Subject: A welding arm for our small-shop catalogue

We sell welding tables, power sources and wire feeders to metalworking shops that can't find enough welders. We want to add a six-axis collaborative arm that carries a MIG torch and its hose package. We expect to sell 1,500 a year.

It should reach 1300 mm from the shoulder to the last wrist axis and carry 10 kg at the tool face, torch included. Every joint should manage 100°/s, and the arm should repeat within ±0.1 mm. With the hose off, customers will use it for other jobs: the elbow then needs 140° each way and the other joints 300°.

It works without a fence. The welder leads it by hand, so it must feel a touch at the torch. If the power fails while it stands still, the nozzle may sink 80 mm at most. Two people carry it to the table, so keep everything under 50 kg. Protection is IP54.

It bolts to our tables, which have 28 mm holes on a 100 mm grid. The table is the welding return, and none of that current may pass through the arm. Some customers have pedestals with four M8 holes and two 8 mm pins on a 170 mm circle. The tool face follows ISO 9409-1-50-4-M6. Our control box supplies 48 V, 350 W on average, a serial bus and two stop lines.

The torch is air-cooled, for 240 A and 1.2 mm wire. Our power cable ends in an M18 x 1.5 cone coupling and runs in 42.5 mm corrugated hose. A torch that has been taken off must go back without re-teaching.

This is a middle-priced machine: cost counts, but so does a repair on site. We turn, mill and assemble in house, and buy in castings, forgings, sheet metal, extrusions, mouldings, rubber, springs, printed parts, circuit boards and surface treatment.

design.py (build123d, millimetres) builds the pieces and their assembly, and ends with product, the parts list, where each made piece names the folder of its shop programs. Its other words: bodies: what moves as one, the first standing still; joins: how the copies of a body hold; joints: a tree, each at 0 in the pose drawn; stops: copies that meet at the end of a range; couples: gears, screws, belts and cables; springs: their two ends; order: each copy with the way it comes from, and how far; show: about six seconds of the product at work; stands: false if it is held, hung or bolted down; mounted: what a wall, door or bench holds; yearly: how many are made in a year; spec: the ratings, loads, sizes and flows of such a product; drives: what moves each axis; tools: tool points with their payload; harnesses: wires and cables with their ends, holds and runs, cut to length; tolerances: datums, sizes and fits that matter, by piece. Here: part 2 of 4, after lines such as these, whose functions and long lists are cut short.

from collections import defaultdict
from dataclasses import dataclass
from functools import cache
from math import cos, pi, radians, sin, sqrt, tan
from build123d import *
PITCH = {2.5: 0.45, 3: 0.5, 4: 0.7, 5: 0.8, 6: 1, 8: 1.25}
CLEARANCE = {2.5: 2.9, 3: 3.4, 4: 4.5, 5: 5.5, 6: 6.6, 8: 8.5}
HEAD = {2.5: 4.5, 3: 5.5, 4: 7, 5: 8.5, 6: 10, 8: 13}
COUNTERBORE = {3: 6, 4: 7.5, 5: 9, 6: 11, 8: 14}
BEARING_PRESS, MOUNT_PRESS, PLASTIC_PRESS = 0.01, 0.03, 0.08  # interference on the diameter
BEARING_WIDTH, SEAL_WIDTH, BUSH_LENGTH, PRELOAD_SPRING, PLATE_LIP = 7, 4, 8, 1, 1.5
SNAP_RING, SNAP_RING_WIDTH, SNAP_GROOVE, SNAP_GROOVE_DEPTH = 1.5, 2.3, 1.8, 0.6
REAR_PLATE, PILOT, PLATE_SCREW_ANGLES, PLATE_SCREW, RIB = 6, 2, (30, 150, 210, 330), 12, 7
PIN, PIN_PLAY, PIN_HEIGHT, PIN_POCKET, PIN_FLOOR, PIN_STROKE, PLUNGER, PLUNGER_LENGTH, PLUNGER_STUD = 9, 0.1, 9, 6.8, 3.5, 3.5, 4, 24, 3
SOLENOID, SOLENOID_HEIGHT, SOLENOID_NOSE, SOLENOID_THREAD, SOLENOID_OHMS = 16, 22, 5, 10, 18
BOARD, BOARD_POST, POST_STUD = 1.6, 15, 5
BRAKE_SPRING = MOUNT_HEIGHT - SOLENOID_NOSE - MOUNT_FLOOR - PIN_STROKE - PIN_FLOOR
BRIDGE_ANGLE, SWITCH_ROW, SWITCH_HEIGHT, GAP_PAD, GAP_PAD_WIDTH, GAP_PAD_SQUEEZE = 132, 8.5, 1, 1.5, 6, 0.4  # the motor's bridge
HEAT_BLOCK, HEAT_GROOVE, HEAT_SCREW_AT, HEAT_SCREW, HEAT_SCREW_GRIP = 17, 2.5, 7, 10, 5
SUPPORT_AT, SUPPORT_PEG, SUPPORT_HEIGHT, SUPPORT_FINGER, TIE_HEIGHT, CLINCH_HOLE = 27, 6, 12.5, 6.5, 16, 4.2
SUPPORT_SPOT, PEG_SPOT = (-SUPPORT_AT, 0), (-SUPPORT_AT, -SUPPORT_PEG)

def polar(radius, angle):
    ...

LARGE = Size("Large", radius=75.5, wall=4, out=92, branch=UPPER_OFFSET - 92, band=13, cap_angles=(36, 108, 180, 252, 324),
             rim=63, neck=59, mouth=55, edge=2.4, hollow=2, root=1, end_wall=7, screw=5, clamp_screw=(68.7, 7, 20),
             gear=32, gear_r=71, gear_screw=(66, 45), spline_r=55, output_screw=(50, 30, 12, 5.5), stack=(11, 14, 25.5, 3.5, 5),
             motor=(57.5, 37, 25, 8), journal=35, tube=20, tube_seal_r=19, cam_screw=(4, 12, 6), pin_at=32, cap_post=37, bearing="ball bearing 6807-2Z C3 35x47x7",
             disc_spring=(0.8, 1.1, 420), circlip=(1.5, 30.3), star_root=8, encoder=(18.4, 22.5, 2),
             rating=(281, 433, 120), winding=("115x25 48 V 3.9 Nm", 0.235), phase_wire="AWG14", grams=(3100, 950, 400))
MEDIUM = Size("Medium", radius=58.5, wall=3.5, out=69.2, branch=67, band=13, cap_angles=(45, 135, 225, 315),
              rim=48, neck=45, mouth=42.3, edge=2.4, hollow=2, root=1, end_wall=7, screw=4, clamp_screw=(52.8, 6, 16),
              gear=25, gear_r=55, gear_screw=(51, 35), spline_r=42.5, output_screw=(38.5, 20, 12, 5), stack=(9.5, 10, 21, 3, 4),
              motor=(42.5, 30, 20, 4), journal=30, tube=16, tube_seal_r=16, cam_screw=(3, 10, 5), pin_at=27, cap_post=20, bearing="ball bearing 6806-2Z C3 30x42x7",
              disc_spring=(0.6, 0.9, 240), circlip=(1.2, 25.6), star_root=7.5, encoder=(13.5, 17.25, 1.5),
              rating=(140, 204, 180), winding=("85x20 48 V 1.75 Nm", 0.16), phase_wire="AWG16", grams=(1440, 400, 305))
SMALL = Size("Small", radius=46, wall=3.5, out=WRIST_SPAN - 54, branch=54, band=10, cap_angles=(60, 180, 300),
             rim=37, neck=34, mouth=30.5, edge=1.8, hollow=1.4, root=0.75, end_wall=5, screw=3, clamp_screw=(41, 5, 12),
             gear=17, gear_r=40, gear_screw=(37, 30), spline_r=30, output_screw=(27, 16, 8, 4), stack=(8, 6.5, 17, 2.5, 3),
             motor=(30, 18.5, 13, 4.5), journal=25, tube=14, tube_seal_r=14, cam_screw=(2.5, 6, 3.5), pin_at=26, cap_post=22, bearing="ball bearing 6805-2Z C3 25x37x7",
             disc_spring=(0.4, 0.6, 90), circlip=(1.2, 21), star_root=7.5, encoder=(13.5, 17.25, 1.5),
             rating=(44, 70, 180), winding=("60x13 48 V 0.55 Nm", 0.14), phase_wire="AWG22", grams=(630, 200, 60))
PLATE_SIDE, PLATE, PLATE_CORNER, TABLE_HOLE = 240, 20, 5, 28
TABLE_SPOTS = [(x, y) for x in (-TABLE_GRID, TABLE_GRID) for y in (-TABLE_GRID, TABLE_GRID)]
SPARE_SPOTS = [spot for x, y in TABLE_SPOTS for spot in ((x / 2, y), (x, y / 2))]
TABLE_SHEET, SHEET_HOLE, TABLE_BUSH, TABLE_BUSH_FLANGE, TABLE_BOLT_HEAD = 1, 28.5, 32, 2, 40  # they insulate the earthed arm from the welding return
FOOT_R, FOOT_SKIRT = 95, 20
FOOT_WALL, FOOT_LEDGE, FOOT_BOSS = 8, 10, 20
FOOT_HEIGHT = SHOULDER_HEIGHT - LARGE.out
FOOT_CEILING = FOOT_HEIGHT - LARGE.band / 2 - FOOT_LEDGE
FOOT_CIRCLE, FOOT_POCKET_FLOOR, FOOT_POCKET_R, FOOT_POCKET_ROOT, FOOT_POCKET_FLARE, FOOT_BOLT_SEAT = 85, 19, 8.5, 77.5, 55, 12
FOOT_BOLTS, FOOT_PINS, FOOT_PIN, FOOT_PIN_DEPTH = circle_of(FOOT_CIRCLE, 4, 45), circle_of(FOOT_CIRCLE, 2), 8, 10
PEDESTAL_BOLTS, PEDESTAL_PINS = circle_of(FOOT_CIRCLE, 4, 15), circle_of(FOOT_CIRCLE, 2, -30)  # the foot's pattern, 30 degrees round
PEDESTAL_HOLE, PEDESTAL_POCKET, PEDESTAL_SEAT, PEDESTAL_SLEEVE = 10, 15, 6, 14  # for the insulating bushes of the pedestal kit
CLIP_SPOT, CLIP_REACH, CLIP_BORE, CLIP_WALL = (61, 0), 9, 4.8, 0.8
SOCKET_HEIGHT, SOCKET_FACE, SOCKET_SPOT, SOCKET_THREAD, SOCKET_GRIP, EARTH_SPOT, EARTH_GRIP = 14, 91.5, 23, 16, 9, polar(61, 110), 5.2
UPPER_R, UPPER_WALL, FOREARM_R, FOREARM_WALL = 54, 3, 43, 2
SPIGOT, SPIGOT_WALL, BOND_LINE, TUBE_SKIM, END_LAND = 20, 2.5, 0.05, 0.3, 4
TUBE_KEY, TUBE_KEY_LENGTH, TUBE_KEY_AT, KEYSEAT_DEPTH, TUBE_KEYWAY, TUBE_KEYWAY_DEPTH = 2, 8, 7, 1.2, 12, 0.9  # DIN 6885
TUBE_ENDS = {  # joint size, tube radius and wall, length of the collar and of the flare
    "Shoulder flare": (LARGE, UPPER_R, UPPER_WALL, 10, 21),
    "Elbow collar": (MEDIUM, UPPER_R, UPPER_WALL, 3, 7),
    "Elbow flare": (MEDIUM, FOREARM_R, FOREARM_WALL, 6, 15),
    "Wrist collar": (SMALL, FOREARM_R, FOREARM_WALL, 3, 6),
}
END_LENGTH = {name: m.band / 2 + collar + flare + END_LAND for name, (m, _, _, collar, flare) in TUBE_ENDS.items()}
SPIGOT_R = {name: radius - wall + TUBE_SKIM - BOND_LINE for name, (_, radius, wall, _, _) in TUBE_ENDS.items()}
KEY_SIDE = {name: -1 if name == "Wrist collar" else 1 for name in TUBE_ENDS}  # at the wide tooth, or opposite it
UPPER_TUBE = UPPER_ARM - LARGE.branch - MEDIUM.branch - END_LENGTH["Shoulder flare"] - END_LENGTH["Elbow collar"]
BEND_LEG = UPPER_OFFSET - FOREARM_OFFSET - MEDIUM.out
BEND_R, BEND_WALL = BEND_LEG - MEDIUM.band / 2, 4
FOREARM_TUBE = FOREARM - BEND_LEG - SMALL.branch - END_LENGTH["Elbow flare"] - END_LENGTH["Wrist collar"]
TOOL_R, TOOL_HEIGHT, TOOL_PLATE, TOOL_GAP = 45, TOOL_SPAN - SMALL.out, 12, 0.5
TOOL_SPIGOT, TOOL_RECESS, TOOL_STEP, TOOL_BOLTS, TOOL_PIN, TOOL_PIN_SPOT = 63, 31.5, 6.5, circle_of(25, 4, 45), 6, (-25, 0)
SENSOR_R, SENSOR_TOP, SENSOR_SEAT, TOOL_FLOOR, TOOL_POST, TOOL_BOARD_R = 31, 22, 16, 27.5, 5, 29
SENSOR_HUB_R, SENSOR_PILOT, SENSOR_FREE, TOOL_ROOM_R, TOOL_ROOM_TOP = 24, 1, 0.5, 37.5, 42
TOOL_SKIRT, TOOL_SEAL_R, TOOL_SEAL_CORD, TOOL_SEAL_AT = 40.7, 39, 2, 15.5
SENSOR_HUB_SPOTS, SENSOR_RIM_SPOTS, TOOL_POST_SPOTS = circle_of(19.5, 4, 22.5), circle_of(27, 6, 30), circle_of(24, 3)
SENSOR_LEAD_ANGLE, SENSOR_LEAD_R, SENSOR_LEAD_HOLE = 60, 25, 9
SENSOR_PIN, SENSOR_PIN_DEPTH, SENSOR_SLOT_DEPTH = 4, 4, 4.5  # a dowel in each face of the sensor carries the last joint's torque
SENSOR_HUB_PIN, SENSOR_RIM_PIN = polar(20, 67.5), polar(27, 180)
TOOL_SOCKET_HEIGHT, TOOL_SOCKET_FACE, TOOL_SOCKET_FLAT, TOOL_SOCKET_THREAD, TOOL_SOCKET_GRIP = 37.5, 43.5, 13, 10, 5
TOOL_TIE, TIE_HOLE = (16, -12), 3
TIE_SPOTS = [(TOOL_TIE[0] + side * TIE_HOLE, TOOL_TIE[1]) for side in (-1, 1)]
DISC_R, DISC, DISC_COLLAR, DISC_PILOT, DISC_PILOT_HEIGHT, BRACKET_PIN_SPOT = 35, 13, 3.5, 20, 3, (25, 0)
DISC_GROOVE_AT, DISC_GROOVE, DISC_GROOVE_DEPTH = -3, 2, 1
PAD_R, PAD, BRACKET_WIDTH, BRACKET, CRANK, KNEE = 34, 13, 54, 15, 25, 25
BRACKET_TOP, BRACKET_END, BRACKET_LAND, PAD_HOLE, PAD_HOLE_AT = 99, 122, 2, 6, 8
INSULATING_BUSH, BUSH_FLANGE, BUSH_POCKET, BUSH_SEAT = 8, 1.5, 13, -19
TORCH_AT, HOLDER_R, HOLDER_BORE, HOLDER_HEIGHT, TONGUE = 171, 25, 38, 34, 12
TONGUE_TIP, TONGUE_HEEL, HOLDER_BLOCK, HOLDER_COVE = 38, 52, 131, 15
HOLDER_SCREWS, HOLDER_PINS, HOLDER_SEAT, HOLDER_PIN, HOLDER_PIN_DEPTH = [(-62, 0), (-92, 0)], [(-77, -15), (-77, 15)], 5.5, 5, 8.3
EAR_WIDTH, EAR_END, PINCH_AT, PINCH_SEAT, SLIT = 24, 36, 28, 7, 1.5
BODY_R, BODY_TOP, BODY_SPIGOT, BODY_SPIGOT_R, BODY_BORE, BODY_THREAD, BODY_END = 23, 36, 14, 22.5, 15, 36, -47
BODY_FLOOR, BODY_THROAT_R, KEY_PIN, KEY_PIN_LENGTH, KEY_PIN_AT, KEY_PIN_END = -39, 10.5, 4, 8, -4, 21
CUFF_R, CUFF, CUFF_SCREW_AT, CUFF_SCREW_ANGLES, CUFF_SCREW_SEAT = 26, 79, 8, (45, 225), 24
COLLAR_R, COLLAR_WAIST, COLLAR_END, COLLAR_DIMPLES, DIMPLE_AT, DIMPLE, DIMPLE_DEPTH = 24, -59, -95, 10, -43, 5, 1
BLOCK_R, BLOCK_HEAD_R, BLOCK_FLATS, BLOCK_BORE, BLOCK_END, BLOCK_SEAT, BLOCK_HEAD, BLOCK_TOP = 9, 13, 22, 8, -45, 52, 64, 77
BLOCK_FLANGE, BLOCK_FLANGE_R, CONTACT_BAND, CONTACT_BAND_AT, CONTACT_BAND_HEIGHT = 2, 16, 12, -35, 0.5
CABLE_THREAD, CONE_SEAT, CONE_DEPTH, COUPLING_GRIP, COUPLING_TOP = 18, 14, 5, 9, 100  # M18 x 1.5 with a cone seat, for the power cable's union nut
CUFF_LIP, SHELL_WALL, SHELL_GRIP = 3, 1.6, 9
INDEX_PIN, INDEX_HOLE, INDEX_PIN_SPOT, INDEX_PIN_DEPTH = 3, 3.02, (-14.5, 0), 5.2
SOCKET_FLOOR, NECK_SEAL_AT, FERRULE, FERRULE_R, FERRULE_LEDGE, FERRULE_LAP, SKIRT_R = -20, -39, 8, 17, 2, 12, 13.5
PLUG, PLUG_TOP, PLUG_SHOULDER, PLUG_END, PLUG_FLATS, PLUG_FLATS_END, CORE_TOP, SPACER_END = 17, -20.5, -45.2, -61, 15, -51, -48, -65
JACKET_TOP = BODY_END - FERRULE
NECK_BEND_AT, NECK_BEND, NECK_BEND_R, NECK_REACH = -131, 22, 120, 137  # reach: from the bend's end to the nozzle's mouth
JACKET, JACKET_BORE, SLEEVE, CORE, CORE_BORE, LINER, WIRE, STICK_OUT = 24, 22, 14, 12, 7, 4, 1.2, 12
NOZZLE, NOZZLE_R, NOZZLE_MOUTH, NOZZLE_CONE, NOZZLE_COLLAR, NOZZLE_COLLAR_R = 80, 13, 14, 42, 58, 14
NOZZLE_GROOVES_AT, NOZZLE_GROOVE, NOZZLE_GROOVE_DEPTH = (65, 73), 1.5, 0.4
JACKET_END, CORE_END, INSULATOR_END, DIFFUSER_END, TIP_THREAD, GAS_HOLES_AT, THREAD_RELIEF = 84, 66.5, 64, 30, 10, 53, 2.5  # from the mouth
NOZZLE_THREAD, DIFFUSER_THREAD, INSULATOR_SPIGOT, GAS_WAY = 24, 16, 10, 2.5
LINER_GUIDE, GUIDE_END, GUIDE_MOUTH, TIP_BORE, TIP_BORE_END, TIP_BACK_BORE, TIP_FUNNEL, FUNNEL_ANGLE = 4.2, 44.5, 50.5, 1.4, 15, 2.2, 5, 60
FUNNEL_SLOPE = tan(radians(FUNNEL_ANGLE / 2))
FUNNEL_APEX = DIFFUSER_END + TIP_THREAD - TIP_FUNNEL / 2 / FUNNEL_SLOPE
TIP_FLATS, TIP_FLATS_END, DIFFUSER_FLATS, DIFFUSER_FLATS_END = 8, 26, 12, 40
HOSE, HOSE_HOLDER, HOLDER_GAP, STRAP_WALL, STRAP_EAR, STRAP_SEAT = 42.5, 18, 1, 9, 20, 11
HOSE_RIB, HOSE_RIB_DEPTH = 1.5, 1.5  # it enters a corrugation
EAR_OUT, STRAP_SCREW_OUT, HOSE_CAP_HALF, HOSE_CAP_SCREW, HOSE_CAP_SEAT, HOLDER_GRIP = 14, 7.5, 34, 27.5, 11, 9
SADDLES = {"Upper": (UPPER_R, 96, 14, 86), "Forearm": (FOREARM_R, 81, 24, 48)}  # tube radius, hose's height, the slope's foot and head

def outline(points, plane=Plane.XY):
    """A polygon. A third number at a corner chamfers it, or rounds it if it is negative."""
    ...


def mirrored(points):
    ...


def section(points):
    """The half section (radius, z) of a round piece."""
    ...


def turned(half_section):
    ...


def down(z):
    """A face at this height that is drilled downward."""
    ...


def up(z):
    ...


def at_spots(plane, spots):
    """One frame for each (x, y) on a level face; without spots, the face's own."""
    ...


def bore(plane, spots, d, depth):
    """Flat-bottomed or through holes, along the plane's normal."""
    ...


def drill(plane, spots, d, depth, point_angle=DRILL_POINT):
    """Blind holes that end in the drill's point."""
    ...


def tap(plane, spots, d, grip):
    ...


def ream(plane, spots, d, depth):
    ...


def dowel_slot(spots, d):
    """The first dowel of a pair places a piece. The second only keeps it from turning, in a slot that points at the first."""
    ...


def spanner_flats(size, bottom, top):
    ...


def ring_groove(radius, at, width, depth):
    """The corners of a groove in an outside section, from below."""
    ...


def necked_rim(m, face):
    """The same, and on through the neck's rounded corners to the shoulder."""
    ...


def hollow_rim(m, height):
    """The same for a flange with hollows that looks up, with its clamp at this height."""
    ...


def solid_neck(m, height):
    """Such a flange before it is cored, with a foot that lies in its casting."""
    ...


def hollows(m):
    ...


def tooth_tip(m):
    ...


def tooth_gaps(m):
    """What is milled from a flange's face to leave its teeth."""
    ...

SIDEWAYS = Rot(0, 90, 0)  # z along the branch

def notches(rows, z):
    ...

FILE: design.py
def make_cable_support():
    """A post on the board with an arm over the cable tube; the bus is tied to its finger, so that no twist reaches the plug."""
    with BuildPart() as part:
        with BuildSketch(up(SUPPORT_HEIGHT)):
            with Locations(SUPPORT_SPOT):
                Circle(3.6)
        extrude(amount=-SUPPORT_HEIGHT, taper=1)
        with BuildSketch(up(SUPPORT_HEIGHT)):
            with Locations(SUPPORT_SPOT):
                Rectangle(2.9, SUPPORT_PEG + 1.6, align=(Align.CENTER, Align.MAX))
        extrude(amount=-SUPPORT_HEIGHT, taper=1)
        with Locations(PEG_SPOT):
            Cylinder(1, BOARD, align=(Align.CENTER, Align.CENTER, Align.MAX))
        with BuildSketch(up(SUPPORT_HEIGHT)):
            with Locations((-2.4, 0)):
                Rectangle(SUPPORT_AT - 3.4, 4.4, align=(Align.MAX, Align.CENTER))
        extrude(amount=-3, taper=1)
        with BuildSketch(up(SUPPORT_HEIGHT)):
            with Locations((-3.9, 0)):
                RectangleRounded(2.6, 4, 0.8)
        extrude(amount=SUPPORT_FINGER, taper=1)
        with Locations(SUPPORT_SPOT):
            Cone(1.8, 1.6, SUPPORT_HEIGHT, align=(Align.CENTER, Align.CENTER, Align.MIN), mode=Mode.SUBTRACT)
    return part.part


# ================================================================ foot, tubes and bend
def make_adapter_plate():
    with BuildPart() as part:
        with BuildSketch():
            RectangleRounded(PLATE_SIDE, PLATE_SIDE, PLATE_CORNER)
        extrude(amount=PLATE)
        bore(down(PLATE), TABLE_SPOTS, TABLE_BUSH, PLATE)
        bore(down(PLATE), SPARE_SPOTS, TABLE_HOLE, PLATE)
        bore(down(PLATE), FOOT_BOLTS, 8, PLATE)
        ream(down(PLATE), FOOT_PINS, FOOT_PIN, FOOT_PIN_DEPTH + 2)
        bore(down(PLATE), PEDESTAL_BOLTS, PEDESTAL_HOLE, PLATE)
        bore(up(PEDESTAL_SEAT), PEDESTAL_BOLTS, PEDESTAL_POCKET, PLATE)
        ream(up(0), PEDESTAL_PINS[:1], PEDESTAL_SLEEVE, FOOT_PIN_DEPTH + 2)
        extrude(dowel_slot(PEDESTAL_PINS, PEDESTAL_SLEEVE), FOOT_PIN_DEPTH + 2, mode=Mode.SUBTRACT)
    return part.part


def make_table_sheet():
    """With the bushes round the table bolts it keeps the welding current out of the arm's earth wire. It closes the plate's
    other holes, so that no spatter can bridge it there."""
    with BuildPart() as part:
        with BuildSketch():
            RectangleRounded(PLATE_SIDE, PLATE_SIDE, PLATE_CORNER)
        extrude(amount=TABLE_SHEET)
        bore(up(0), TABLE_SPOTS, SHEET_HOLE, TABLE_SHEET)
    return part.part


def table_bush_section():
    inner, outer, flange, end = TABLE_HOLE / 2, TABLE_BUSH / 2 - 0.05, TABLE_BOLT_HEAD / 2, 0.3 - PLATE
    return section([(inner, end), (outer, end, 0.5), (outer, 0), (flange, 0), (flange, TABLE_BUSH_FLANGE), (inner, TABLE_BUSH_FLANGE)])


def make_table_bush():
    return turned(table_bush_section())


def foot_section():
    top = FOOT_HEIGHT - LARGE.band / 2
    return section([*hollow_rim(LARGE, FOOT_HEIGHT), (LARGE.radius, top), (LARGE.radius, top - 3, -8), (FOOT_R, FOOT_SKIRT, -12), (FOOT_R, 0, 0.8), (LARGE.mouth, 0)])


def foot_room(stock=0.0):
    """The cast hollow, with drafted bosses for bolts, dowels and socket."""
    inner, below = FOOT_R - FOOT_WALL, -3
    with BuildPart() as part:
        revolve(section([(0, below), (inner, below), (inner - 1, FOOT_SKIRT, -6), (LARGE.radius - FOOT_WALL + 2, FOOT_CEILING, -3), (0, FOOT_CEILING)]), Axis.Z)
        for spots, radius in ((FOOT_BOLTS, FOOT_BOSS), (FOOT_PINS, FOOT_PIN), ([(0, SOCKET_FACE + 4)], SOCKET_THREAD + 1)):
            with Locations(*at_spots(up(below), spots)):
                Cone(radius, radius + 3, FOOT_HEIGHT, align=(Align.CENTER, Align.CENTER, Align.MIN), mode=Mode.SUBTRACT)
        split(bisect_by=up(-stock), keep=Keep.TOP)
    return part.part


def foot_pocket():
    """The flared pocket over a bolt that lies on +x."""
    apex, reach = FOOT_POCKET_ROOT + FOOT_POCKET_R * (1 - 1 / sin(radians(FOOT_POCKET_FLARE))), FOOT_R + 5
    half = (reach - apex) * tan(radians(FOOT_POCKET_FLARE))
    return outline([(reach, half), (apex, 0, -FOOT_POCKET_R), (reach, -half)], up(FOOT_POCKET_FLOOR))


BASE_SOCKET = Plane((0, SOCKET_FACE, SOCKET_HEIGHT), x_dir=(1, 0, 0), z_dir=(0, -1, 0))


def make_foot():
    vs, room = hollows(LARGE), foot_room(1)
    with BuildPart() as part:
        revolve(foot_section(), Axis.Z)
        add(room, mode=Mode.SUBTRACT)
        add(Pos(0, 0, FOOT_HEIGHT) * vs, mode=Mode.SUBTRACT)
        for k in range(4):
            extrude(Rot(0, 0, 45 + 90 * k) * foot_pocket(), FOOT_HEIGHT, dir=(0, 0, 1), mode=Mode.SUBTRACT)
        bore(up(0), FOOT_BOLTS, CLEARANCE[8], FOOT_BOLT_SEAT)
        bore(up(FOOT_BOLT_SEAT), FOOT_BOLTS, COUNTERBORE[8], FOOT_POCKET_FLOOR)
        ream(up(0), FOOT_PINS[:1], FOOT_PIN, FOOT_PIN_DEPTH)
        extrude(dowel_slot(FOOT_PINS, FOOT_PIN), FOOT_PIN_DEPTH, mode=Mode.SUBTRACT)
        tap(up(FOOT_CEILING), [EARTH_SPOT, CLIP_SPOT], 4, EARTH_GRIP)
        bore(BASE_SOCKET.offset(-5), None, SOCKET_SPOT, 5)
        bore(BASE_SOCKET, None, SOCKET_THREAD, 2 * FOOT_WALL)
    return part.part


def tube_end_section(name):
    m, radius, _, collar, _ = TUBE_ENDS[name]
    shoulder, seat, spigot = m.band / 2, END_LENGTH[name], SPIGOT_R[name]
    inner, start = spigot - SPIGOT_WALL, shoulder + 4
    taper = min(abs(inner - m.mouth), seat - start - 2)
    return section([*necked_rim(m, tooth_tip(m)), (m.radius, shoulder), (m.radius, shoulder + collar, -4), (radius, seat - END_LAND, -6),
                    (radius, seat), (spigot, seat), (spigot, seat + SPIGOT, 0.8), (inner, seat + SPIGOT, 0.5), (inner, start + taper), (m.mouth, start)])


def keyseat(name):
    """The floor of the seat for the key that clocks a tube's end while the glue sets."""
    side = KEY_SIDE[name]
    return Plane((side * (SPIGOT_R[name] - KEYSEAT_DEPTH), 0, END_LENGTH[name] + TUBE_KEY_AT), x_dir=(0, 0, 1), z_dir=(side, 0, 0))


def make_tube_end(name):
    gaps = tooth_gaps(TUBE_ENDS[name][0])
    with BuildPart() as part:
        revolve(tube_end_section(name), Axis.Z)
        add(gaps, mode=Mode.SUBTRACT)
        with BuildSketch(keyseat(name)):
            SlotOverall(TUBE_KEY_LENGTH, TUBE_KEY)
        extrude(amount=TUBE_KEY, mode=Mode.SUBTRACT)
    return part.part


def tube_section(radius, wall, length):
    """Drawn tube, with each end skimmed for its spigot."""
    inner = radius - wall
    end = [(inner, SPIGOT + 2), (inner + TUBE_SKIM, SPIGOT + 1), (inner + TUBE_SKIM, 0, 0.5), (radius, 0)]
    return section(end + [(r, length - z, *corner) for r, z, *corner in end[::-1]])


def make_tube(radius, wall, length):
    """The keyways of its two ends lie in one line, which makes the joints' axes parallel."""
    with BuildPart() as part:
        revolve(tube_section(radius, wall, length), Axis.Z)
        with Locations((0, 0, 0), (0, 0, length)):
            Box(radius - wall + TUBE_SKIM + TUBE_KEYWAY_DEPTH, TUBE_KEY, 2 * TUBE_KEYWAY, align=(Align.MIN, Align.CENTER, Align.CENTER), mode=Mode.SUBTRACT)
    return part.part


def make_upper_tube():
    return make_tube(UPPER_R, UPPER_WALL, UPPER_TUBE)


def make_forearm_tube():
    return make_tube(FOREARM_R, FOREARM_WALL, FOREARM_TUBE)


BEND_MOUTHS = (Location(), SIDEWAYS)  # toward the elbow joint, toward the forearm


def quarter_torus(radius):
    with BuildPart() as part:
        with BuildSketch(up(BEND_R)):
            Circle(radius)
        revolve(axis=Axis((BEND_R, 0, BEND_R), (0, -1, 0)), revolution_arc=90)
    return part.part


def bend_room():
    m, inner = MEDIUM, MEDIUM.radius - BEND_WALL
    torus, end, beyond = quarter_torus(inner), BEND_R - m.end_wall, 2 * inner - m.throat
    end_wall = turned(section([(0, end), (m.throat, end), (beyond, end - 2 * m.end_wall), (beyond, BEND_LEG), (0, BEND_LEG)]))
    with BuildPart() as part:
        add(torus)
        for mouth in BEND_MOUTHS:
            add(mouth * end_wall, mode=Mode.SUBTRACT)
        for mouth in BEND_MOUTHS:
            with BuildSketch(Plane(mouth).offset(end)):
                Circle(m.throat)
            extrude(amount=2 * m.band)
    return part.part


def make_elbow_bend():
    torus, room, vs, neck = quarter_torus(MEDIUM.radius), bend_room(), hollows(MEDIUM), solid_neck(MEDIUM, BEND_LEG)
    with BuildPart() as part:
        add(torus)
        add([mouth * neck for mouth in BEND_MOUTHS])
        add(room, mode=Mode.SUBTRACT)
        add([mouth * Pos(0, 0, BEND_LEG) * vs for mouth in BEND_MOUTHS], mode=Mode.SUBTRACT)
    return part.part


# ================================================================ tool flange
TOOL_SOCKET = Plane((-TOOL_SOCKET_FACE, 0, TOOL_SOCKET_HEIGHT), x_dir=(0, 1, 0), z_dir=(1, 0, 0))


def sensor_slot(pin):
    """The force sensor is placed by its pilots, so the slots for its dowels point at the axis."""
    return dowel_slot([(0, 0), pin], SENSOR_PIN)


def sensor_housing_section():
    skirt = TOOL_PLATE + TOOL_GAP
    return section([*hollow_rim(SMALL, TOOL_HEIGHT), (TOOL_R, TOOL_HEIGHT - SMALL.band / 2), (TOOL_R, skirt, 0.3), (TOOL_SKIRT, skirt, 0.8),
                    (TOOL_SKIRT, SENSOR_TOP - PILOT), (SENSOR_R, SENSOR_TOP - PILOT, 0.4), (SENSOR_R, SENSOR_TOP), (12.5, SENSOR_TOP),
                    (12.5, TOOL_FLOOR), (SMALL.mouth, TOOL_FLOOR), (SMALL.mouth, TOOL_FLOOR + 1), (TOOL_ROOM_R, TOOL_FLOOR + 1),
                    (TOOL_ROOM_R, TOOL_ROOM_TOP), (SMALL.mouth, TOOL_ROOM_TOP)])


def make_sensor_housing():
    vs, floor = hollows(SMALL), TOOL_FLOOR - SENSOR_TOP
    with BuildPart() as part:
        revolve(sensor_housing_section(), Axis.Z)
        add(Pos(0, 0, TOOL_HEIGHT) * vs, mode=Mode.SUBTRACT)
        bore(up(SENSOR_TOP), SENSOR_RIM_SPOTS, CLEARANCE[3], floor)
        bore(up(SENSOR_TOP), TOOL_POST_SPOTS, 3, floor)
        bore(up(SENSOR_TOP), [polar(SENSOR_LEAD_R, SENSOR_LEAD_ANGLE)], SENSOR_LEAD_HOLE, floor)
        extrude(Pos(0, 0, SENSOR_TOP) * sensor_slot(SENSOR_RIM_PIN), SENSOR_SLOT_DEPTH, mode=Mode.SUBTRACT)
        with BuildSketch(TOOL_SOCKET):
            Rectangle(TOOL_R, TOOL_SOCKET_FLAT)
        extrude(amount=TOOL_SOCKET_FACE - TOOL_R, mode=Mode.SUBTRACT)
        bore(TOOL_SOCKET, None, TOOL_SOCKET_THREAD, TOOL_R - TOOL_ROOM_R)
    return part.part


def tool_plate_section():
    """It is piloted on the force sensor's hub, and touches nothing else but its seal."""
    lip, top, half = TOOL_SKIRT - 0.3, TOOL_SEAL_AT + 3, 0.7 * TOOL_SEAL_CORD
    groove = [(lip, TOOL_SEAL_AT - half), (TOOL_SEAL_R, TOOL_SEAL_AT - half), (TOOL_SEAL_R, TOOL_SEAL_AT + half), (lip, TOOL_SEAL_AT + half)]
    return section([(0, TOOL_STEP), (TOOL_RECESS / 2, TOOL_STEP), (TOOL_RECESS / 2, 0, 0.5), (TOOL_SPIGOT / 2 - 0.01, 0, 0.5), (TOOL_SPIGOT / 2 - 0.01, TOOL_STEP),
                    (TOOL_R, TOOL_STEP, 1), (TOOL_R, TOOL_PLATE, 0.3), (lip, TOOL_PLATE), *groove, (lip, top, 0.4), (SENSOR_R + 5, top, 0.4),
                    (SENSOR_R + 5, TOOL_PLATE + SENSOR_PILOT), (SENSOR_HUB_R, TOOL_PLATE + SENSOR_PILOT, 0.3), (SENSOR_HUB_R, TOOL_PLATE), (0, TOOL_PLATE)])


def make_tool_plate():
    with BuildPart() as part:
        revolve(tool_plate_section(), Axis.Z)
        bore(up(0), TOOL_BOLTS, 6, TOOL_PLATE + SENSOR_PILOT)
        ream(up(0), [TOOL_PIN_SPOT], TOOL_PIN, TOOL_STEP)
        tap(down(TOOL_PLATE), SENSOR_HUB_SPOTS, 4, 6)
        extrude(Pos(0, 0, TOOL_PLATE) * sensor_slot(SENSOR_HUB_PIN), -SENSOR_SLOT_DEPTH, mode=Mode.SUBTRACT)
    return part.part


def make_tool_board():
    with BuildPart() as part:
        with BuildSketch():
            Circle(TOOL_BOARD_R)
        extrude(amount=BOARD)
        extrude(notches([(SENSOR_LEAD_ANGLE, SENSOR_LEAD_R - SENSOR_LEAD_HOLE / 2, SENSOR_LEAD_HOLE)], 0), BOARD, mode=Mode.SUBTRACT)
        bore(up(0), TOOL_POST_SPOTS, 3.2, BOARD)
        bore(up(0), TIE_SPOTS, TIE_HOLE, BOARD)
    return part.part


# ================================================================ bracket and torch
CRANKED = Pos(-KNEE, 0, -DISC) * Rot(0, -CRANK, 0) * Pos(0, 0, -BRACKET)  # the underside of the bracket's arm, from the tool face
NOZZLE_FRAME = Pos(NECK_BEND_R, 0, NECK_BEND_AT) * Rot(0, -NECK_BEND, 0) * Pos(-NECK_BEND_R, 0, -NECK_REACH)  # the nozzle's mouth, in the torch


def insulating_disc_section():
    pilot, end = DISC_PILOT / 2 - 0.03, -DISC - DISC_PILOT_HEIGHT
    return section([(6.5, 0), (TOOL_SPIGOT / 2 + 0.03, 0), (TOOL_SPIGOT / 2 + 0.03, DISC_COLLAR, 0.4), (DISC_R, DISC_COLLAR, 0.8),
                    *ring_groove(DISC_R, DISC_GROOVE_AT, DISC_GROOVE, DISC_GROOVE_DEPTH)[::-1], (DISC_R, -DISC, 0.8), (pilot, -DISC), (pilot, end, 0.5), (6.5, end)])


def make_insulating_disc():
    with BuildPart() as part:
        revolve(insulating_disc_section(), Axis.Z)
        bore(down(0), TOOL_BOLTS, CLEARANCE[6], DISC)
        ream(down(0), [TOOL_PIN_SPOT], TOOL_PIN, TOOL_STEP)
        ream(up(-DISC), [BRACKET_PIN_SPOT], TOOL_PIN, TOOL_STEP)
    return part.part


def bracket_side():
    def arm(x, z):
        point = (CRANKED * Pos(-x, 0, z)).position
        return point.X, point.Z

    under, (x, z) = -DISC - PAD, arm(0, 0)
    return outline([(PAD_R, -DISC), (-KNEE, -DISC), arm(BRACKET_TOP, BRACKET), arm(BRACKET_END, BRACKET_LAND), arm(BRACKET_END, 0),
                    (x + (under - z) / tan(radians(CRANK)), under, -12), (PAD_R, under)], Plane.XZ)


PAD_SIDE = Plane((PAD_HOLE_AT, -BRACKET_WIDTH / 2, -DISC - PAD / 2), z_dir=(0, 1, 0))


def make_bracket():
    with BuildPart() as part:
        extrude(bracket_side(), BRACKET_WIDTH / 2, both=True)
        with BuildSketch():  # the pad's round end
            Rectangle(PAD_R + 1, BRACKET_WIDTH + 2, align=(Align.MIN, Align.CENTER))
            Circle(PAD_R - 0.5, mode=Mode.SUBTRACT)
        extrude(amount=-DISC - PAD, mode=Mode.SUBTRACT)
        bore(down(-DISC), TOOL_BOLTS, INSULATING_BUSH, PAD)
        bore(down(BUSH_SEAT), TOOL_BOLTS, BUSH_POCKET, 2 * PAD)
        bore(down(-DISC), None, DISC_PILOT, 2 * PAD)
        ream(down(-DISC), [BRACKET_PIN_SPOT], TOOL_PIN, TOOL_STEP)
        drill(PAD_SIDE, None, PAD_HOLE, PAD_HOLE, 118)
        for x, y in HOLDER_SCREWS:
            bore(Plane(CRANKED * Pos(x, y, 0)), None, 6, BRACKET)
        for x, y in HOLDER_PINS:
            drill(Plane(CRANKED * Pos(x, y, 0)), None, HOLDER_PIN, HOLDER_PIN_DEPTH, 118)
    return part.part


def holder_plan():
    with BuildSketch() as sketch:
        with Locations((-TORCH_AT, 0)):
            Circle(HOLDER_R)
            Rectangle(TORCH_AT - TONGUE_TIP, 2 * HOLDER_R, align=(Align.MIN, Align.CENTER))
            Rectangle(EAR_WIDTH, EAR_END, align=(Align.CENTER, Align.MIN))
        fillet([v for v in sketch.vertices() if abs(abs(v.X + TORCH_AT) - EAR_WIDTH / 2) < 1e-6 and 0 < v.Y < EAR_END - 1], 6.5)
    return sketch.sketch


def holder_relief(beyond=1):
    """What is cut from under the holder's tongue, seen from the side."""
    tip, rise, under = beyond - TONGUE_TIP, beyond * (TONGUE - BRACKET_LAND) / (TONGUE_HEEL - TONGUE_TIP), -HOLDER_HEIGHT - beyond
    return outline([(tip, rise - BRACKET_LAND), (-TONGUE_HEEL, -TONGUE), (-HOLDER_BLOCK, -TONGUE, -HOLDER_COVE), (-HOLDER_BLOCK, under), (tip, under)], Plane.XZ)


PINCH = Plane((-TORCH_AT - PINCH_SEAT, PINCH_AT, -HOLDER_HEIGHT / 2), z_dir=(1, 0, 0))


def holder_keyway():
    """The torch body's key pin drops into it, so that the torch goes back in one position."""
    with BuildSketch() as sketch:
        with Locations((KEY_PIN_END / 2 - 0.3 - TORCH_AT, 0)):
            SlotCenterToCenter(KEY_PIN_END, KEY_PIN + 0.05)
    return sketch.sketch


def make_torch_holder():
    """A slit collar on a tongue; its origin is under the bracket's knee."""
    with BuildPart() as part:
        extrude(holder_plan(), -HOLDER_HEIGHT)
        extrude(holder_relief(), HOLDER_R, both=True, mode=Mode.SUBTRACT)
        bore(down(0), [(-TORCH_AT, 0)], HOLDER_BORE, HOLDER_HEIGHT)
        extrude(holder_keyway(), KEY_PIN_AT - KEY_PIN, mode=Mode.SUBTRACT)
        with Locations((-TORCH_AT, 0, 0)):
            Box(SLIT, EAR_END, HOLDER_HEIGHT, align=(Align.CENTER, Align.MIN, Align.MAX), mode=Mode.SUBTRACT)
        bore(PINCH.offset(-20), None, COUNTERBORE[5], 20)
        bore(PINCH, None, CLEARANCE[5], PINCH_SEAT)
        bore(PINCH, None, 5, PINCH_SEAT + EAR_WIDTH)
        bore(down(0), HOLDER_SCREWS, CLEARANCE[6], TONGUE)
        bore(down(-HOLDER_SEAT), HOLDER_SCREWS, COUNTERBORE[6], TONGUE)
        ream(down(0), HOLDER_PINS[:1], HOLDER_PIN, HOLDER_PIN_DEPTH)
        extrude(dowel_slot(HOLDER_PINS, HOLDER_PIN), -HOLDER_PIN_DEPTH, mode=Mode.SUBTRACT)
    return part.part


def inward(radius, angle, z):
    """A place on a round piece from which it is drilled toward the axis."""
    return Plane((*polar(radius, angle), z), z_dir=(*polar(-1, angle), 0))


def torch_body_section():
    seat, thread, spigot, top = HOLDER_BORE / 2 - 0.015, BODY_THREAD / 2, BODY_SPIGOT_R - 0.05, BODY_TOP + BODY_SPIGOT
    relief = [(thread, -HOLDER_HEIGHT - 3), (thread - 1.2, -HOLDER_HEIGHT - 3), (thread - 1.2, -HOLDER_HEIGHT)]
    return section([(BODY_THROAT_R, BODY_END), (thread, BODY_END, 1), *relief, (seat, -HOLDER_HEIGHT, 0.4), (seat, 0), (BODY_R, 0, 0.5), (BODY_R, BODY_TOP),
                    (spigot, BODY_TOP), (spigot, top, 0.8), (BODY_BORE, top, 0.5), (BODY_BORE, BODY_FLOOR), (BODY_THROAT_R, BODY_FLOOR)])


KEY_PIN_FRAME = inward(KEY_PIN_END, 0, KEY_PIN_AT)


def make_torch_body():
    with BuildPart() as part:
        revolve(torch_body_section(), Axis.Z)
        for angle in CUFF_SCREW_ANGLES:
            bore(inward(BODY_SPIGOT_R, angle, BODY_TOP + CUFF_SCREW_AT), None, 3, BODY_SPIGOT_R - BODY_BORE + 1)
        bore(KEY_PIN_FRAME, None, KEY_PIN, KEY_PIN_LENGTH)
        drill(up(BODY_END), [INDEX_PIN_SPOT], INDEX_HOLE, INDEX_PIN_DEPTH, 118)
    return part.part

def body_insulator_section():
    """Pressed into the torch body and pinned by the key pin and the tips of the cuff's screws, it keeps the welding current from the body."""
    outer, nose, flange, end = BODY_BORE + 0.03, BODY_THROAT_R - 0.1, BODY_TOP + BODY_SPIGOT, BODY_END + 0.2
    return section([(BLOCK_R, end), (nose, end, 0.3), (nose, BODY_FLOOR + 0.5), (outer, BODY_FLOOR + 0.5, 0.4), (outer, flange),
                    (BLOCK_FLANGE_R + 3, flange), (BLOCK_FLANGE_R + 3, BLOCK_SEAT), (BLOCK_R, BLOCK_SEAT, 0.5)])


INSULATOR_HOLES = [*[(inward(BODY_BORE + 0.1, angle, BODY_TOP + CUFF_SCREW_AT), 3.1, 1.6) for angle in CUFF_SCREW_ANGLES],
                   (inward(BODY_BORE + 0.1, 0, KEY_PIN_AT), KEY_PIN + 0.2, BODY_BORE + 0.1 + KEY_PIN_LENGTH - KEY_PIN_END)]


def make_body_insulator():
    with BuildPart() as part:
        revolve(body_insulator_section(), Axis.Z)
        for plane, d, depth in INSULATOR_HOLES:
            drill(plane, None, d, depth, 118)
    return part.part


def power_block_section():
    """It joins the power cable to the neck's plug: a contact band passes the current, gas and liner run down its bore,
    and an O-ring keeps the gas in."""
    shank, socket, stub = BLOCK_R + 0.03, CORE / 2 + 0.02, CABLE_THREAD / 2
    groove = [(socket, NECK_SEAL_AT + 1), (socket + 1.2, NECK_SEAL_AT + 1), (socket + 1.2, NECK_SEAL_AT - 1), (socket, NECK_SEAL_AT - 1)]
    root, upper, head = socket + CONTACT_BAND_HEIGHT, CONTACT_BAND_AT + CONTACT_BAND, BLOCK_SEAT + BLOCK_FLANGE
    band = [(socket, upper), (root, upper), (root, CONTACT_BAND_AT), (socket, CONTACT_BAND_AT)]
    relief = [(stub - 1.2, BLOCK_HEAD), (stub - 1.2, BLOCK_HEAD + THREAD_RELIEF), (stub, BLOCK_HEAD + THREAD_RELIEF)]
    return section([(socket, BLOCK_END, 0.6), (shank, BLOCK_END, 0.8), (shank, BLOCK_SEAT), (BLOCK_FLANGE_R, BLOCK_SEAT, 0.4), (BLOCK_FLANGE_R, head, 0.4),
                    (BLOCK_HEAD_R, head), (BLOCK_HEAD_R, BLOCK_HEAD, 0.4), *relief, (stub, BLOCK_TOP, 1), (CONE_SEAT / 2, BLOCK_TOP),
                    (BLOCK_BORE / 2, BLOCK_TOP - CONE_DEPTH), (BLOCK_BORE / 2, SOCKET_FLOOR), (socket, SOCKET_FLOOR), *band, *groove])


def make_power_block():
    with BuildPart() as part:
        revolve(power_block_section(), Axis.Z)
        spanner_flats(BLOCK_FLATS, BLOCK_SEAT + BLOCK_FLANGE, BLOCK_HEAD)
    return part.part


def make_hose_shell():
    """Two of them close round the cable's coupling, and the cuff slides over them: their rib holds the corrugated hose,
    and their ledge the power block."""
    bottom, top, outer, crest, ledge = BLOCK_SEAT + BLOCK_FLANGE, BODY_TOP + CUFF - CUFF_LIP, BODY_SPIGOT_R - 0.1, HOSE / 2 + 0.1, BLOCK_HEAD_R + 0.5
    inner, rib, draft = outer - SHELL_WALL, HOSE / 2 - HOSE_RIB_DEPTH, 0.2
    half_section = section([(ledge, bottom), (BLOCK_FLANGE_R, bottom), (outer, bottom + draft), (outer, top), (rib, top), (rib, top - HOSE_RIB + draft),
                            (crest, top - HOSE_RIB), (crest, top - SHELL_GRIP), (inner, top - SHELL_GRIP - 1), (inner, bottom + 2 + draft), (ledge, bottom + 2 - draft)])
    with BuildPart() as part:
        revolve(half_section, Axis.Z, 180)
    return part.part


def cuff_section():
    """It clears the hose from end to end, and slides back along it once its two screws are out."""
    top, lip = BODY_TOP + CUFF, HOSE / 2 + 0.25
    return section([(BODY_SPIGOT_R, BODY_TOP, 0.3), (CUFF_R, BODY_TOP, -2), (CUFF_R, top, -3), (lip, top, 0.6), (lip, top - CUFF_LIP), (BODY_SPIGOT_R, top - CUFF_LIP)])


def make_cuff():
    with BuildPart() as part:
        revolve(cuff_section(), Axis.Z)
        for angle in CUFF_SCREW_ANGLES:
            bore(inward(CUFF_R, angle, BODY_TOP + CUFF_SCREW_AT), None, COUNTERBORE[3], CUFF_R - CUFF_SCREW_SEAT)
            bore(inward(CUFF_R, angle, BODY_TOP + CUFF_SCREW_AT), None, CLEARANCE[3], 6)
    return part.part


def collar_nut_section():
    """Its bore widens behind the mouth, so that it passes over the jacket's bend."""
    top, thread, mouth, room = -HOLDER_HEIGHT - 0.5, BODY_THREAD / 2, JACKET / 2 + 0.5, SKIRT_R + 0.2
    return section([(thread, top, 0.5), (COLLAR_R, top, -2), (COLLAR_R, COLLAR_WAIST + 10, -8), (COLLAR_R - 3, COLLAR_WAIST), (COLLAR_R - 5, COLLAR_WAIST),
                    (mouth + 2, COLLAR_END, 0.5), (mouth, COLLAR_END), (room, COLLAR_END + 10), (room, JACKET_TOP),
                    (thread - 0.75, JACKET_TOP), (thread - 0.75, BODY_END - 2.5), (thread, BODY_END - 2.5)])


def make_collar_nut():
    with BuildPart() as part:
        revolve(collar_nut_section(), Axis.Z)
        for k in range(COLLAR_DIMPLES):
            drill(inward(COLLAR_R, 360 * k / COLLAR_DIMPLES + 18, DIMPLE_AT), None, DIMPLE, DIMPLE_DEPTH, 118)
    return part.part


def neck_tube(outer, inner, top, end):
    """One of the neck's nested tubes, from the height top to so far before the nozzle's mouth."""
    bent, last = [(NOZZLE_FRAME * Pos(0, 0, z)).position for z in (NECK_REACH, end)]
    with BuildPart() as part:
        with BuildLine() as path:
            Line((0, 0, top), (0, 0, NECK_BEND_AT))
            TangentArc((0, 0, NECK_BEND_AT), bent, tangent=(0, 0, -1))
            Line(bent, last)
        with BuildSketch(up(top)):
            Circle(outer / 2)
            if inner:
                Circle(inner / 2, mode=Mode.SUBTRACT)
        sweep(path=path.wire())
    return part.part


def make_neck_core():
    return neck_tube(CORE, CORE_BORE, CORE_TOP, CORE_END)


def make_neck_sleeve():
    return neck_tube(SLEEVE, CORE, SPACER_END, JACKET_END + INSULATOR_SPIGOT)


def make_neck_jacket():
    return neck_tube(JACKET, JACKET_BORE, JACKET_TOP, JACKET_END)


def make_liner():
    """It runs unbroken from the feeder through the power cable to the tip, as the wire does in it; both are drawn only in the torch."""
    return neck_tube(LINER, 1.6, COUPLING_TOP, FUNNEL_APEX + LINER / 2 / FUNNEL_SLOPE)


def make_welding_wire():
    return neck_tube(WIRE, 0, COUPLING_TOP, -STICK_OUT)


def ferrule_section():
    socket, seat, inner, ledge, end = JACKET / 2 + 0.05, JACKET / 2, JACKET_BORE / 2, JACKET_TOP + FERRULE_LEDGE, JACKET_TOP - FERRULE_LAP
    return section([(socket, end, 0.3), (SKIRT_R, end, 0.3), (SKIRT_R, JACKET_TOP), (FERRULE_R, JACKET_TOP, 0.3), (FERRULE_R, BODY_END, 0.3),
                    (seat, BODY_END, 0.3), (seat, ledge), (inner, ledge), (inner, JACKET_TOP), (socket, JACKET_TOP)])


def make_ferrule():
    """Silver-brazed to the jacket before anything else is fitted; the lap is stronger than the tube, which bears 80 N m.
    Its pin enters the metal of the torch body and keeps the neck from turning."""
    with BuildPart() as part:
        revolve(ferrule_section(), Axis.Z)
        drill(down(BODY_END), [INDEX_PIN_SPOT], INDEX_PIN, INDEX_PIN_DEPTH, 118)
    return part.part


def neck_spacer_section():
    """A cup that insulates the live plug: the plug stands on its floor, and its head lies between the ferrule's ledge and the torch body."""
    inner, cup, outer, head = CORE / 2 + 0.15, PLUG / 2, JACKET_BORE / 2 - 0.15, (JACKET + PLASTIC_PRESS) / 2
    ledge = JACKET_TOP + FERRULE_LEDGE
    return section([(inner, SPACER_END), (outer, SPACER_END, 0.5), (outer, ledge), (head, ledge, 0.3), (head, BODY_END), (cup, BODY_END, 0.4),
                    (cup, PLUG_END), (inner, PLUG_END)])


def make_neck_spacer():
    return turned(neck_spacer_section())


def neck_plug_section():
    pin, body, thread, way = CORE / 2, PLUG / 2 - 0.03, CORE_TOP - THREAD_RELIEF, CORE_BORE / 2
    relief = [(pin + 0.15, CORE_TOP), (pin + 0.15, thread), (pin, thread)]
    return section([(pin, PLUG_END), (body, PLUG_END, 0.4), (body, PLUG_SHOULDER, 0.3), (pin, PLUG_SHOULDER), (pin, PLUG_TOP - 2), (pin - 0.7, PLUG_TOP),
                    (way + 1, PLUG_TOP), (way, PLUG_TOP - 1 / FUNNEL_SLOPE), (way, CORE_TOP), *relief])


def make_neck_plug():
    """Screwed hard against the core's end, M12 x 1. Its tapered pin enters the O-ring and the contact band; its body is shut in between
    the spacer's floor and the power block, so that the collar nut holds the core."""
    with BuildPart() as part:
        revolve(neck_plug_section(), Axis.Z)
        spanner_flats(PLUG_FLATS, PLUG_FLATS_END, PLUG_SHOULDER)
    return part.part


def diffuser_section():
    """Screwed hard against the core's end, M12 x 1; it takes the nozzle's insulator, M16 x 1, and the tip, M8.
    Past the gas holes a cone leads the liner into a guide, which centres it on the tip."""
    relief = [(CORE / 2, CORE_END + THREAD_RELIEF), (CORE / 2 + 0.15, CORE_END + THREAD_RELIEF), (CORE / 2 + 0.15, CORE_END)]
    seat, way, guide = DIFFUSER_THREAD / 2, CORE_BORE / 2, LINER_GUIDE / 2
    guideway = [(way, GUIDE_MOUTH), (guide, GUIDE_MOUTH - (way - guide) / tan(radians(59))), (guide, GUIDE_END), (3.4, GUIDE_END)]
    run_out = [(seat - 0.7, INSULATOR_END), (seat - 0.7, INSULATOR_END + 2), (seat, INSULATOR_END + 2)]
    return section([(4, DIFFUSER_END), (6.5, DIFFUSER_END, 0.5), (6.5, INSULATOR_END - 6), (9.25, INSULATOR_END - 6, 0.4), (9.25, INSULATOR_END),
                    *run_out, (seat, JACKET_END - 1, 0.6), (CORE / 2, JACKET_END - 1), *relief,
                    (way, CORE_END), *guideway, (3.4, DIFFUSER_END + TIP_THREAD + 2.5), (4, DIFFUSER_END + TIP_THREAD + 2.5)])


def make_diffuser():
    with BuildPart() as part:
        revolve(diffuser_section(), Axis.Z)
        spanner_flats(DIFFUSER_FLATS, DIFFUSER_END, DIFFUSER_FLATS_END)
        for k in range(6):
            bore(inward(6.5, 60 * k + 30, GAS_HOLES_AT), None, GAS_WAY, 4)
    return part.part


def contact_tip_section():
    """The liner seats in the funnel at its back."""
    end, way, back = DIFFUSER_END + TIP_THREAD, TIP_BORE / 2, TIP_BACK_BORE / 2
    relief = [(3.1, DIFFUSER_END), (3.1, DIFFUSER_END + 2), (4, DIFFUSER_END + 2)]
    return section([(way, 1), (2.8, 1, 0.6), (5, 18), (5, DIFFUSER_END), *relief, (4, end, 0.8), (TIP_FUNNEL / 2, end), (back, FUNNEL_APEX + back / FUNNEL_SLOPE),
                    (back, TIP_BORE_END), (way, TIP_BORE_END - (back - way) / tan(radians(59)))])


def make_contact_tip():
    with BuildPart() as part:
        revolve(contact_tip_section(), Axis.Z)
        spanner_flats(TIP_FLATS, 0, TIP_FLATS_END)
    return part.part


def make_nozzle_insulator():
    """Screwed on the diffuser: undoing the nozzle only draws it against the diffuser's collar, and tightening presses its cone into the jacket's mouth,
    which centres the core without play."""
    thread, inner, mouth, top = NOZZLE_THREAD / 2, DIFFUSER_THREAD / 2, JACKET_BORE / 2, JACKET_END + INSULATOR_SPIGOT
    relief = [(thread, NOZZLE - THREAD_RELIEF), (thread - 1, NOZZLE - THREAD_RELIEF), (thread - 1, NOZZLE)]
    cone = [(mouth + 0.2, JACKET_END - 0.5), (mouth - 0.2, JACKET_END + 0.5), (mouth - 0.2, top, 0.5)]
    return turned(section([(inner, INSULATOR_END), (thread, INSULATOR_END, 1), *relief, (NOZZLE_R, NOZZLE), (NOZZLE_R, JACKET_END - 0.5, 0.8), *cone,
                           (CORE / 2 + 0.2, top), (CORE / 2 + 0.2, JACKET_END - 0.5), (inner, JACKET_END - 0.5)]))


def nozzle_section():
    thread, mouth = NOZZLE_THREAD / 2, NOZZLE_MOUTH / 2
    grooves = [corner for at in NOZZLE_GROOVES_AT for corner in ring_groove(NOZZLE_COLLAR_R, at, NOZZLE_GROOVE, NOZZLE_GROOVE_DEPTH)]
    collar = [(NOZZLE_R, NOZZLE_COLLAR - 2), (NOZZLE_COLLAR_R, NOZZLE_COLLAR), *grooves, (NOZZLE_COLLAR_R, NOZZLE, 1)]
    return section([(mouth, 0), (mouth + 1.5, 0, 0.5), (NOZZLE_R, NOZZLE_CONE), *collar, (thread, NOZZLE), (thread, INSULATOR_END - 2),
                    (thread - 0.75, INSULATOR_END - 2), (thread - 0.75, NOZZLE_CONE), (mouth, 12)])


def make_nozzle():
    return turned(nozzle_section())


# ================================================================ hose holders: z along the tube, y toward the hose
def across(x, y, way):
    return Plane((x, y, 0), z_dir=(0, way, 0))


def strap_plan(tube):
    ears = outline(mirrored([(tube + EAR_OUT, -STRAP_EAR, -2), (tube + EAR_OUT, 0)]))
    with BuildSketch() as sketch:
        Circle(tube + STRAP_WALL)
        add(ears)
        fillet([v for v in sketch.vertices() if abs(v.Y + STRAP_EAR) < 1e-6 and abs(v.X) < tube + STRAP_WALL], 5.5)
        with Locations((0, -HOLDER_GAP / 2)):
            Rectangle(4 * tube, 2 * tube, align=(Align.CENTER, Align.MIN), mode=Mode.SUBTRACT)
        Circle(tube, mode=Mode.SUBTRACT)
    return sketch.sketch


def make_strap(tube):
    with BuildPart() as part:
        extrude(strap_plan(tube), HOSE_HOLDER / 2, both=True)
        for x in (-tube - STRAP_SCREW_OUT, tube + STRAP_SCREW_OUT):
            bore(across(x, 0, -1), None, CLEARANCE[5], STRAP_SEAT)
            bore(across(x, -STRAP_SEAT, -1), None, COUNTERBORE[5], tube)
    return part.part


def saddle_plan(name):
    tube, hose, foot, head = SADDLES[name]
    block = outline(mirrored([(tube + EAR_OUT, HOLDER_GAP / 2), (tube + EAR_OUT, foot, -6), (HOSE_CAP_HALF, head, -12), (HOSE_CAP_HALF, hose)]))
    with BuildSketch() as sketch:
        add(block)
        Circle(tube, mode=Mode.SUBTRACT)
        with Locations((0, hose)):
            Circle(HOSE / 2, mode=Mode.SUBTRACT)
    return sketch.sketch


def make_saddle(name):
    tube, hose = SADDLES[name][:2]
    with BuildPart() as part:
        extrude(saddle_plan(name), HOSE_HOLDER / 2, both=True)
        for side in (-1, 1):
            tap(across(side * (tube + STRAP_SCREW_OUT), HOLDER_GAP / 2, 1), None, 5, HOLDER_GRIP)
            tap(across(side * HOSE_CAP_SCREW, hose, -1), None, 5, HOLDER_GRIP)
            if name == "Forearm":  # the core holes come out on its shoulders
                bore(across(side * (tube + STRAP_SCREW_OUT), 0, 1), None, 5 - PITCH[5], hose)
    return part.part


def hose_cap_plan():
    block = outline(mirrored([(HOSE_CAP_HALF, 0), (HOSE_CAP_HALF, 18, -4), (14, 36, -10)]))
    with BuildSketch() as sketch:
        add(block)
        Circle(HOSE / 2 - HOSE_RIB_DEPTH, mode=Mode.SUBTRACT)
    return sketch.sketch


def make_hose_cap():
    with BuildPart() as part:
        extrude(hose_cap_plan(), HOSE_HOLDER / 2, both=True)
        bore(down(HOSE_HOLDER / 2), None, HOSE, HOSE_HOLDER - HOSE_RIB)
        for x in (-HOSE_CAP_SCREW, HOSE_CAP_SCREW):
            bore(across(x, 0, 1), None, CLEARANCE[5], HOSE_CAP_SEAT)
            bore(across(x, HOSE_CAP_SEAT, 1), None, COUNTERBORE[5], HOSE)
    return part.part


# ================================================================ bought parts
def make_ring(inner, outer, width, corner=0.0):
    """Slide rings, bushes, sealing washers, wave springs, encoder rings and rotors."""
    corners = [(inner, 0), (outer, 0), (outer, width), (inner, width)]
    return turned(section([(*p, corner) if corner else p for p in corners]))


def make_o_ring(inner, cord):
    with BuildPart() as part:
        Torus(inner + cord / 2, cord / 2)
    return part.part


def make_cap_screw(d, length):
    """ISO 4762."""
    with BuildPart() as part:
        revolve(section([(0, -length), (d / 2, -length, min(0.12 * d, 0.6)), (d / 2, 0), (HEAD[d] / 2, 0), (HEAD[d] / 2, d, 0.1 * d), (0, d)]), Axis.Z)
        with BuildSketch(up(d)):
            RegularPolygon(0.4 * d, 6, major_radius=False)
        extrude(amount=-0.55 * d, mode=Mode.SUBTRACT)
    return part.part


def make_pan_screw(d, length):
    """ISO 7045, and screws for plastics."""
    head, height = round(1.87 * d, 1) / 2, 0.8 * d
    with BuildPart() as part:
        revolve(section([(0, -length), (d / 2, -length, 0.12 * d), (d / 2, 0), (head, 0), (head, height, -0.45 * d), (0, height)]), Axis.Z)
        with BuildSketch(up(height)):
            Rectangle(0.9 * d, 0.22 * d)
            Rectangle(0.22 * d, 0.9 * d)
        extrude(amount=-0.45 * d, mode=Mode.SUBTRACT)
    return part.part


def make_dowel(d, length):
    return turned(section([(0, 0), (d / 2, 0, d / 10), (d / 2, length, d / 10), (0, length)]))


def make_tube_key():
    with BuildPart() as part:
        with BuildSketch():
            SlotOverall(TUBE_KEY_LENGTH, TUBE_KEY)
        extrude(amount=TUBE_KEY)
    return part.part


def post_thread(length):
    return min(length - 0.3, 8)


def make_post(length):
    """Hexagon spacer, M3 male and female."""
    with BuildPart() as part:
        with BuildSketch():
            RegularPolygon(2.75, 6, major_radius=False)
        extrude(amount=length)
        Cylinder(1.5, POST_STUD, align=(Align.CENTER, Align.CENTER, Align.MAX))
        bore(down(length), None, 3, post_thread(length))
    return part.part


def make_solenoid():
    with BuildPart() as part:
        revolve(section([(0, -SOLENOID_NOSE), (SOLENOID_THREAD / 2, -SOLENOID_NOSE), (SOLENOID_THREAD / 2, 0), (SOLENOID / 2, 0),
                         (SOLENOID / 2, SOLENOID_HEIGHT, 0.5), (0, SOLENOID_HEIGHT)]), Axis.Z)
        bore(up(-SOLENOID_NOSE), None, PLUNGER, PLUNGER_LENGTH - BRAKE_SPRING)
    return part.part


def make_solenoid_plunger():
    """The rod of the 7 mm armature, which is captive in the solenoid and is drawn and weighed with it."""
    outer = PLUNGER / 2 - 0.05
    return turned(section([(0, -PLUNGER_STUD), (1.5, -PLUNGER_STUD, 0.3), (1.5, 0), (outer, 0), (outer, PLUNGER_LENGTH, 0.4), (0, PLUNGER_LENGTH)]))


def make_gap_pad():
    with BuildPart() as part:
        Box(HEAT_BLOCK, GAP_PAD_WIDTH, GAP_PAD, align=(Align.CENTER, Align.CENTER, Align.MIN))
    return part.part


def split_ring(inner, outer, thickness, gap):
    with BuildPart() as part:
        with BuildSketch():
            Circle(outer)
            Circle(inner, mode=Mode.SUBTRACT)
            Rectangle(2 * outer, gap, align=(Align.MIN, Align.CENTER), mode=Mode.SUBTRACT)
        extrude(amount=thickness)
    return part.part


def make_circlip(m):
    return split_ring(m.circlip[1] / 2, m.star_seat + 2.5, m.circlip[0], 3)


def make_shaft_snap_ring(m):
    root = m.journal / 2 - SNAP_GROOVE_DEPTH
    return split_ring(root, root + SNAP_RING_WIDTH, SNAP_RING, 3)


def make_bore_snap_ring(m):
    root = m.bearing_r + SNAP_GROOVE_DEPTH
    return split_ring(root - SNAP_RING_WIDTH, root, SNAP_RING, 8)


def make_circular_spline(m):
    with BuildPart() as part:
        revolve(section([(m.flex_r + 0.55, m.z_spline), (m.spline_r, m.z_spline, 0.5), (m.spline_r, m.z_inner), (m.flex_r + 0.55, m.z_inner)]), Axis.Z)
        bore(up(m.z_spline), m.output_spots, CLEARANCE[m.screw], m.stack[1])
    return part.part


def raceway(m, gap):
    """The V between the rings of the crossed roller bearing."""
    r, middle = m.spline_r + 1 + gap, (m.z_outer + m.z_brim) / 2
    return [(r, m.z_outer), (r, middle - 2), (r + 2, middle), (r, middle + 2), (r, m.z_brim - 1)]


def make_inner_race(m):
    with BuildPart() as part:
        revolve(section([(m.flex_r + 2, m.z_inner), (m.spline_r + 1, m.z_inner), *raceway(m, 0)[1:], (m.flex_r + 2, m.z_brim - 1)]), Axis.Z)
        bore(up(m.z_inner), m.output_spots, m.screw, 2.6 * m.screw)
    return part.part


def make_outer_race(m):
    with BuildPart() as part:
        revolve(section([*raceway(m, 0.05)[:-1], (m.spline_r + 1.05, m.z_brim), (m.gear_r - 0.01, m.z_brim), (m.gear_r - 0.01, m.z_outer, 0.2)]), Axis.Z)
        bore(up(m.z_outer), m.gear_spots, CLEARANCE[m.screw], m.stack[2])
    return part.part


def make_flexspline(m):
    """The hat: toothed sleeve, diaphragm and brim."""
    inner, outer, brim = m.flex_r, m.flex_r + 0.5, m.spline_r + 2
    with BuildPart() as part:
        revolve(section([(inner, m.z_spline + 0.5), (outer, m.z_spline + 0.5), (outer, m.z_brim), (m.gear_r - 0.01, m.z_brim), (m.gear_r - 0.01, m.z_front, 0.4),
                         (brim, m.z_front), (brim, m.z_brim + 0.6), (inner, m.z_brim + 0.6)]), Axis.Z)
        bore(up(m.z_brim), m.gear_spots, CLEARANCE[m.screw], m.stack[3])
    return part.part


def cam_screw_seat(m):
    return m.z_shaft + m.cam_screw[2] - m.cam_screw[1]


def make_wave_generator(m):
    """The oval cam in its thin bearing, drawn round; its hub is piloted on the shaft's end, and its mouth takes the seal on the cable tube."""
    hub, outer, recess, ledge = m.journal / 2 + 0.01, m.flex_r - 0.05, m.journal / 2 + 0.2, m.z_cam + SEAL_WIDTH
    with BuildPart() as part:
        revolve(section([(m.tube_seal_r, m.z_cam, 0.4), (outer, m.z_cam, 0.3), (outer, m.z_inner, 0.3), (hub + 3, m.z_inner), (hub + 3, m.z_shaft + 4),
                         (hub, m.z_shaft + 4, 0.3), (hub, m.z_shaft), (m.shaft_bore, m.z_shaft), (m.shaft_bore, cam_screw_seat(m)),
                         (recess, cam_screw_seat(m)), (recess, ledge), (m.tube_seal_r, ledge)]), Axis.Z)
        bore(down(m.z_shaft), m.cam_spots, CLEARANCE[m.cam_screw[0]], m.stack[1])
    return part.part


def make_stator(m):
    outer, inner, turns_in, turns_out = m.stator_r - 0.02, m.rotor_r + 0.5, m.rotor_r + 3, m.stator_r - 1.8
    end = [(inner, 0), (turns_in, 0), (turns_in, -m.end_turns, -1.5), (turns_out, -m.end_turns, -1.5), (turns_out, 0), (outer, 0, 0.4)]
    return turned(section(end + [(r, m.laminations - z, *corner) for r, z, *corner in end[::-1]]))
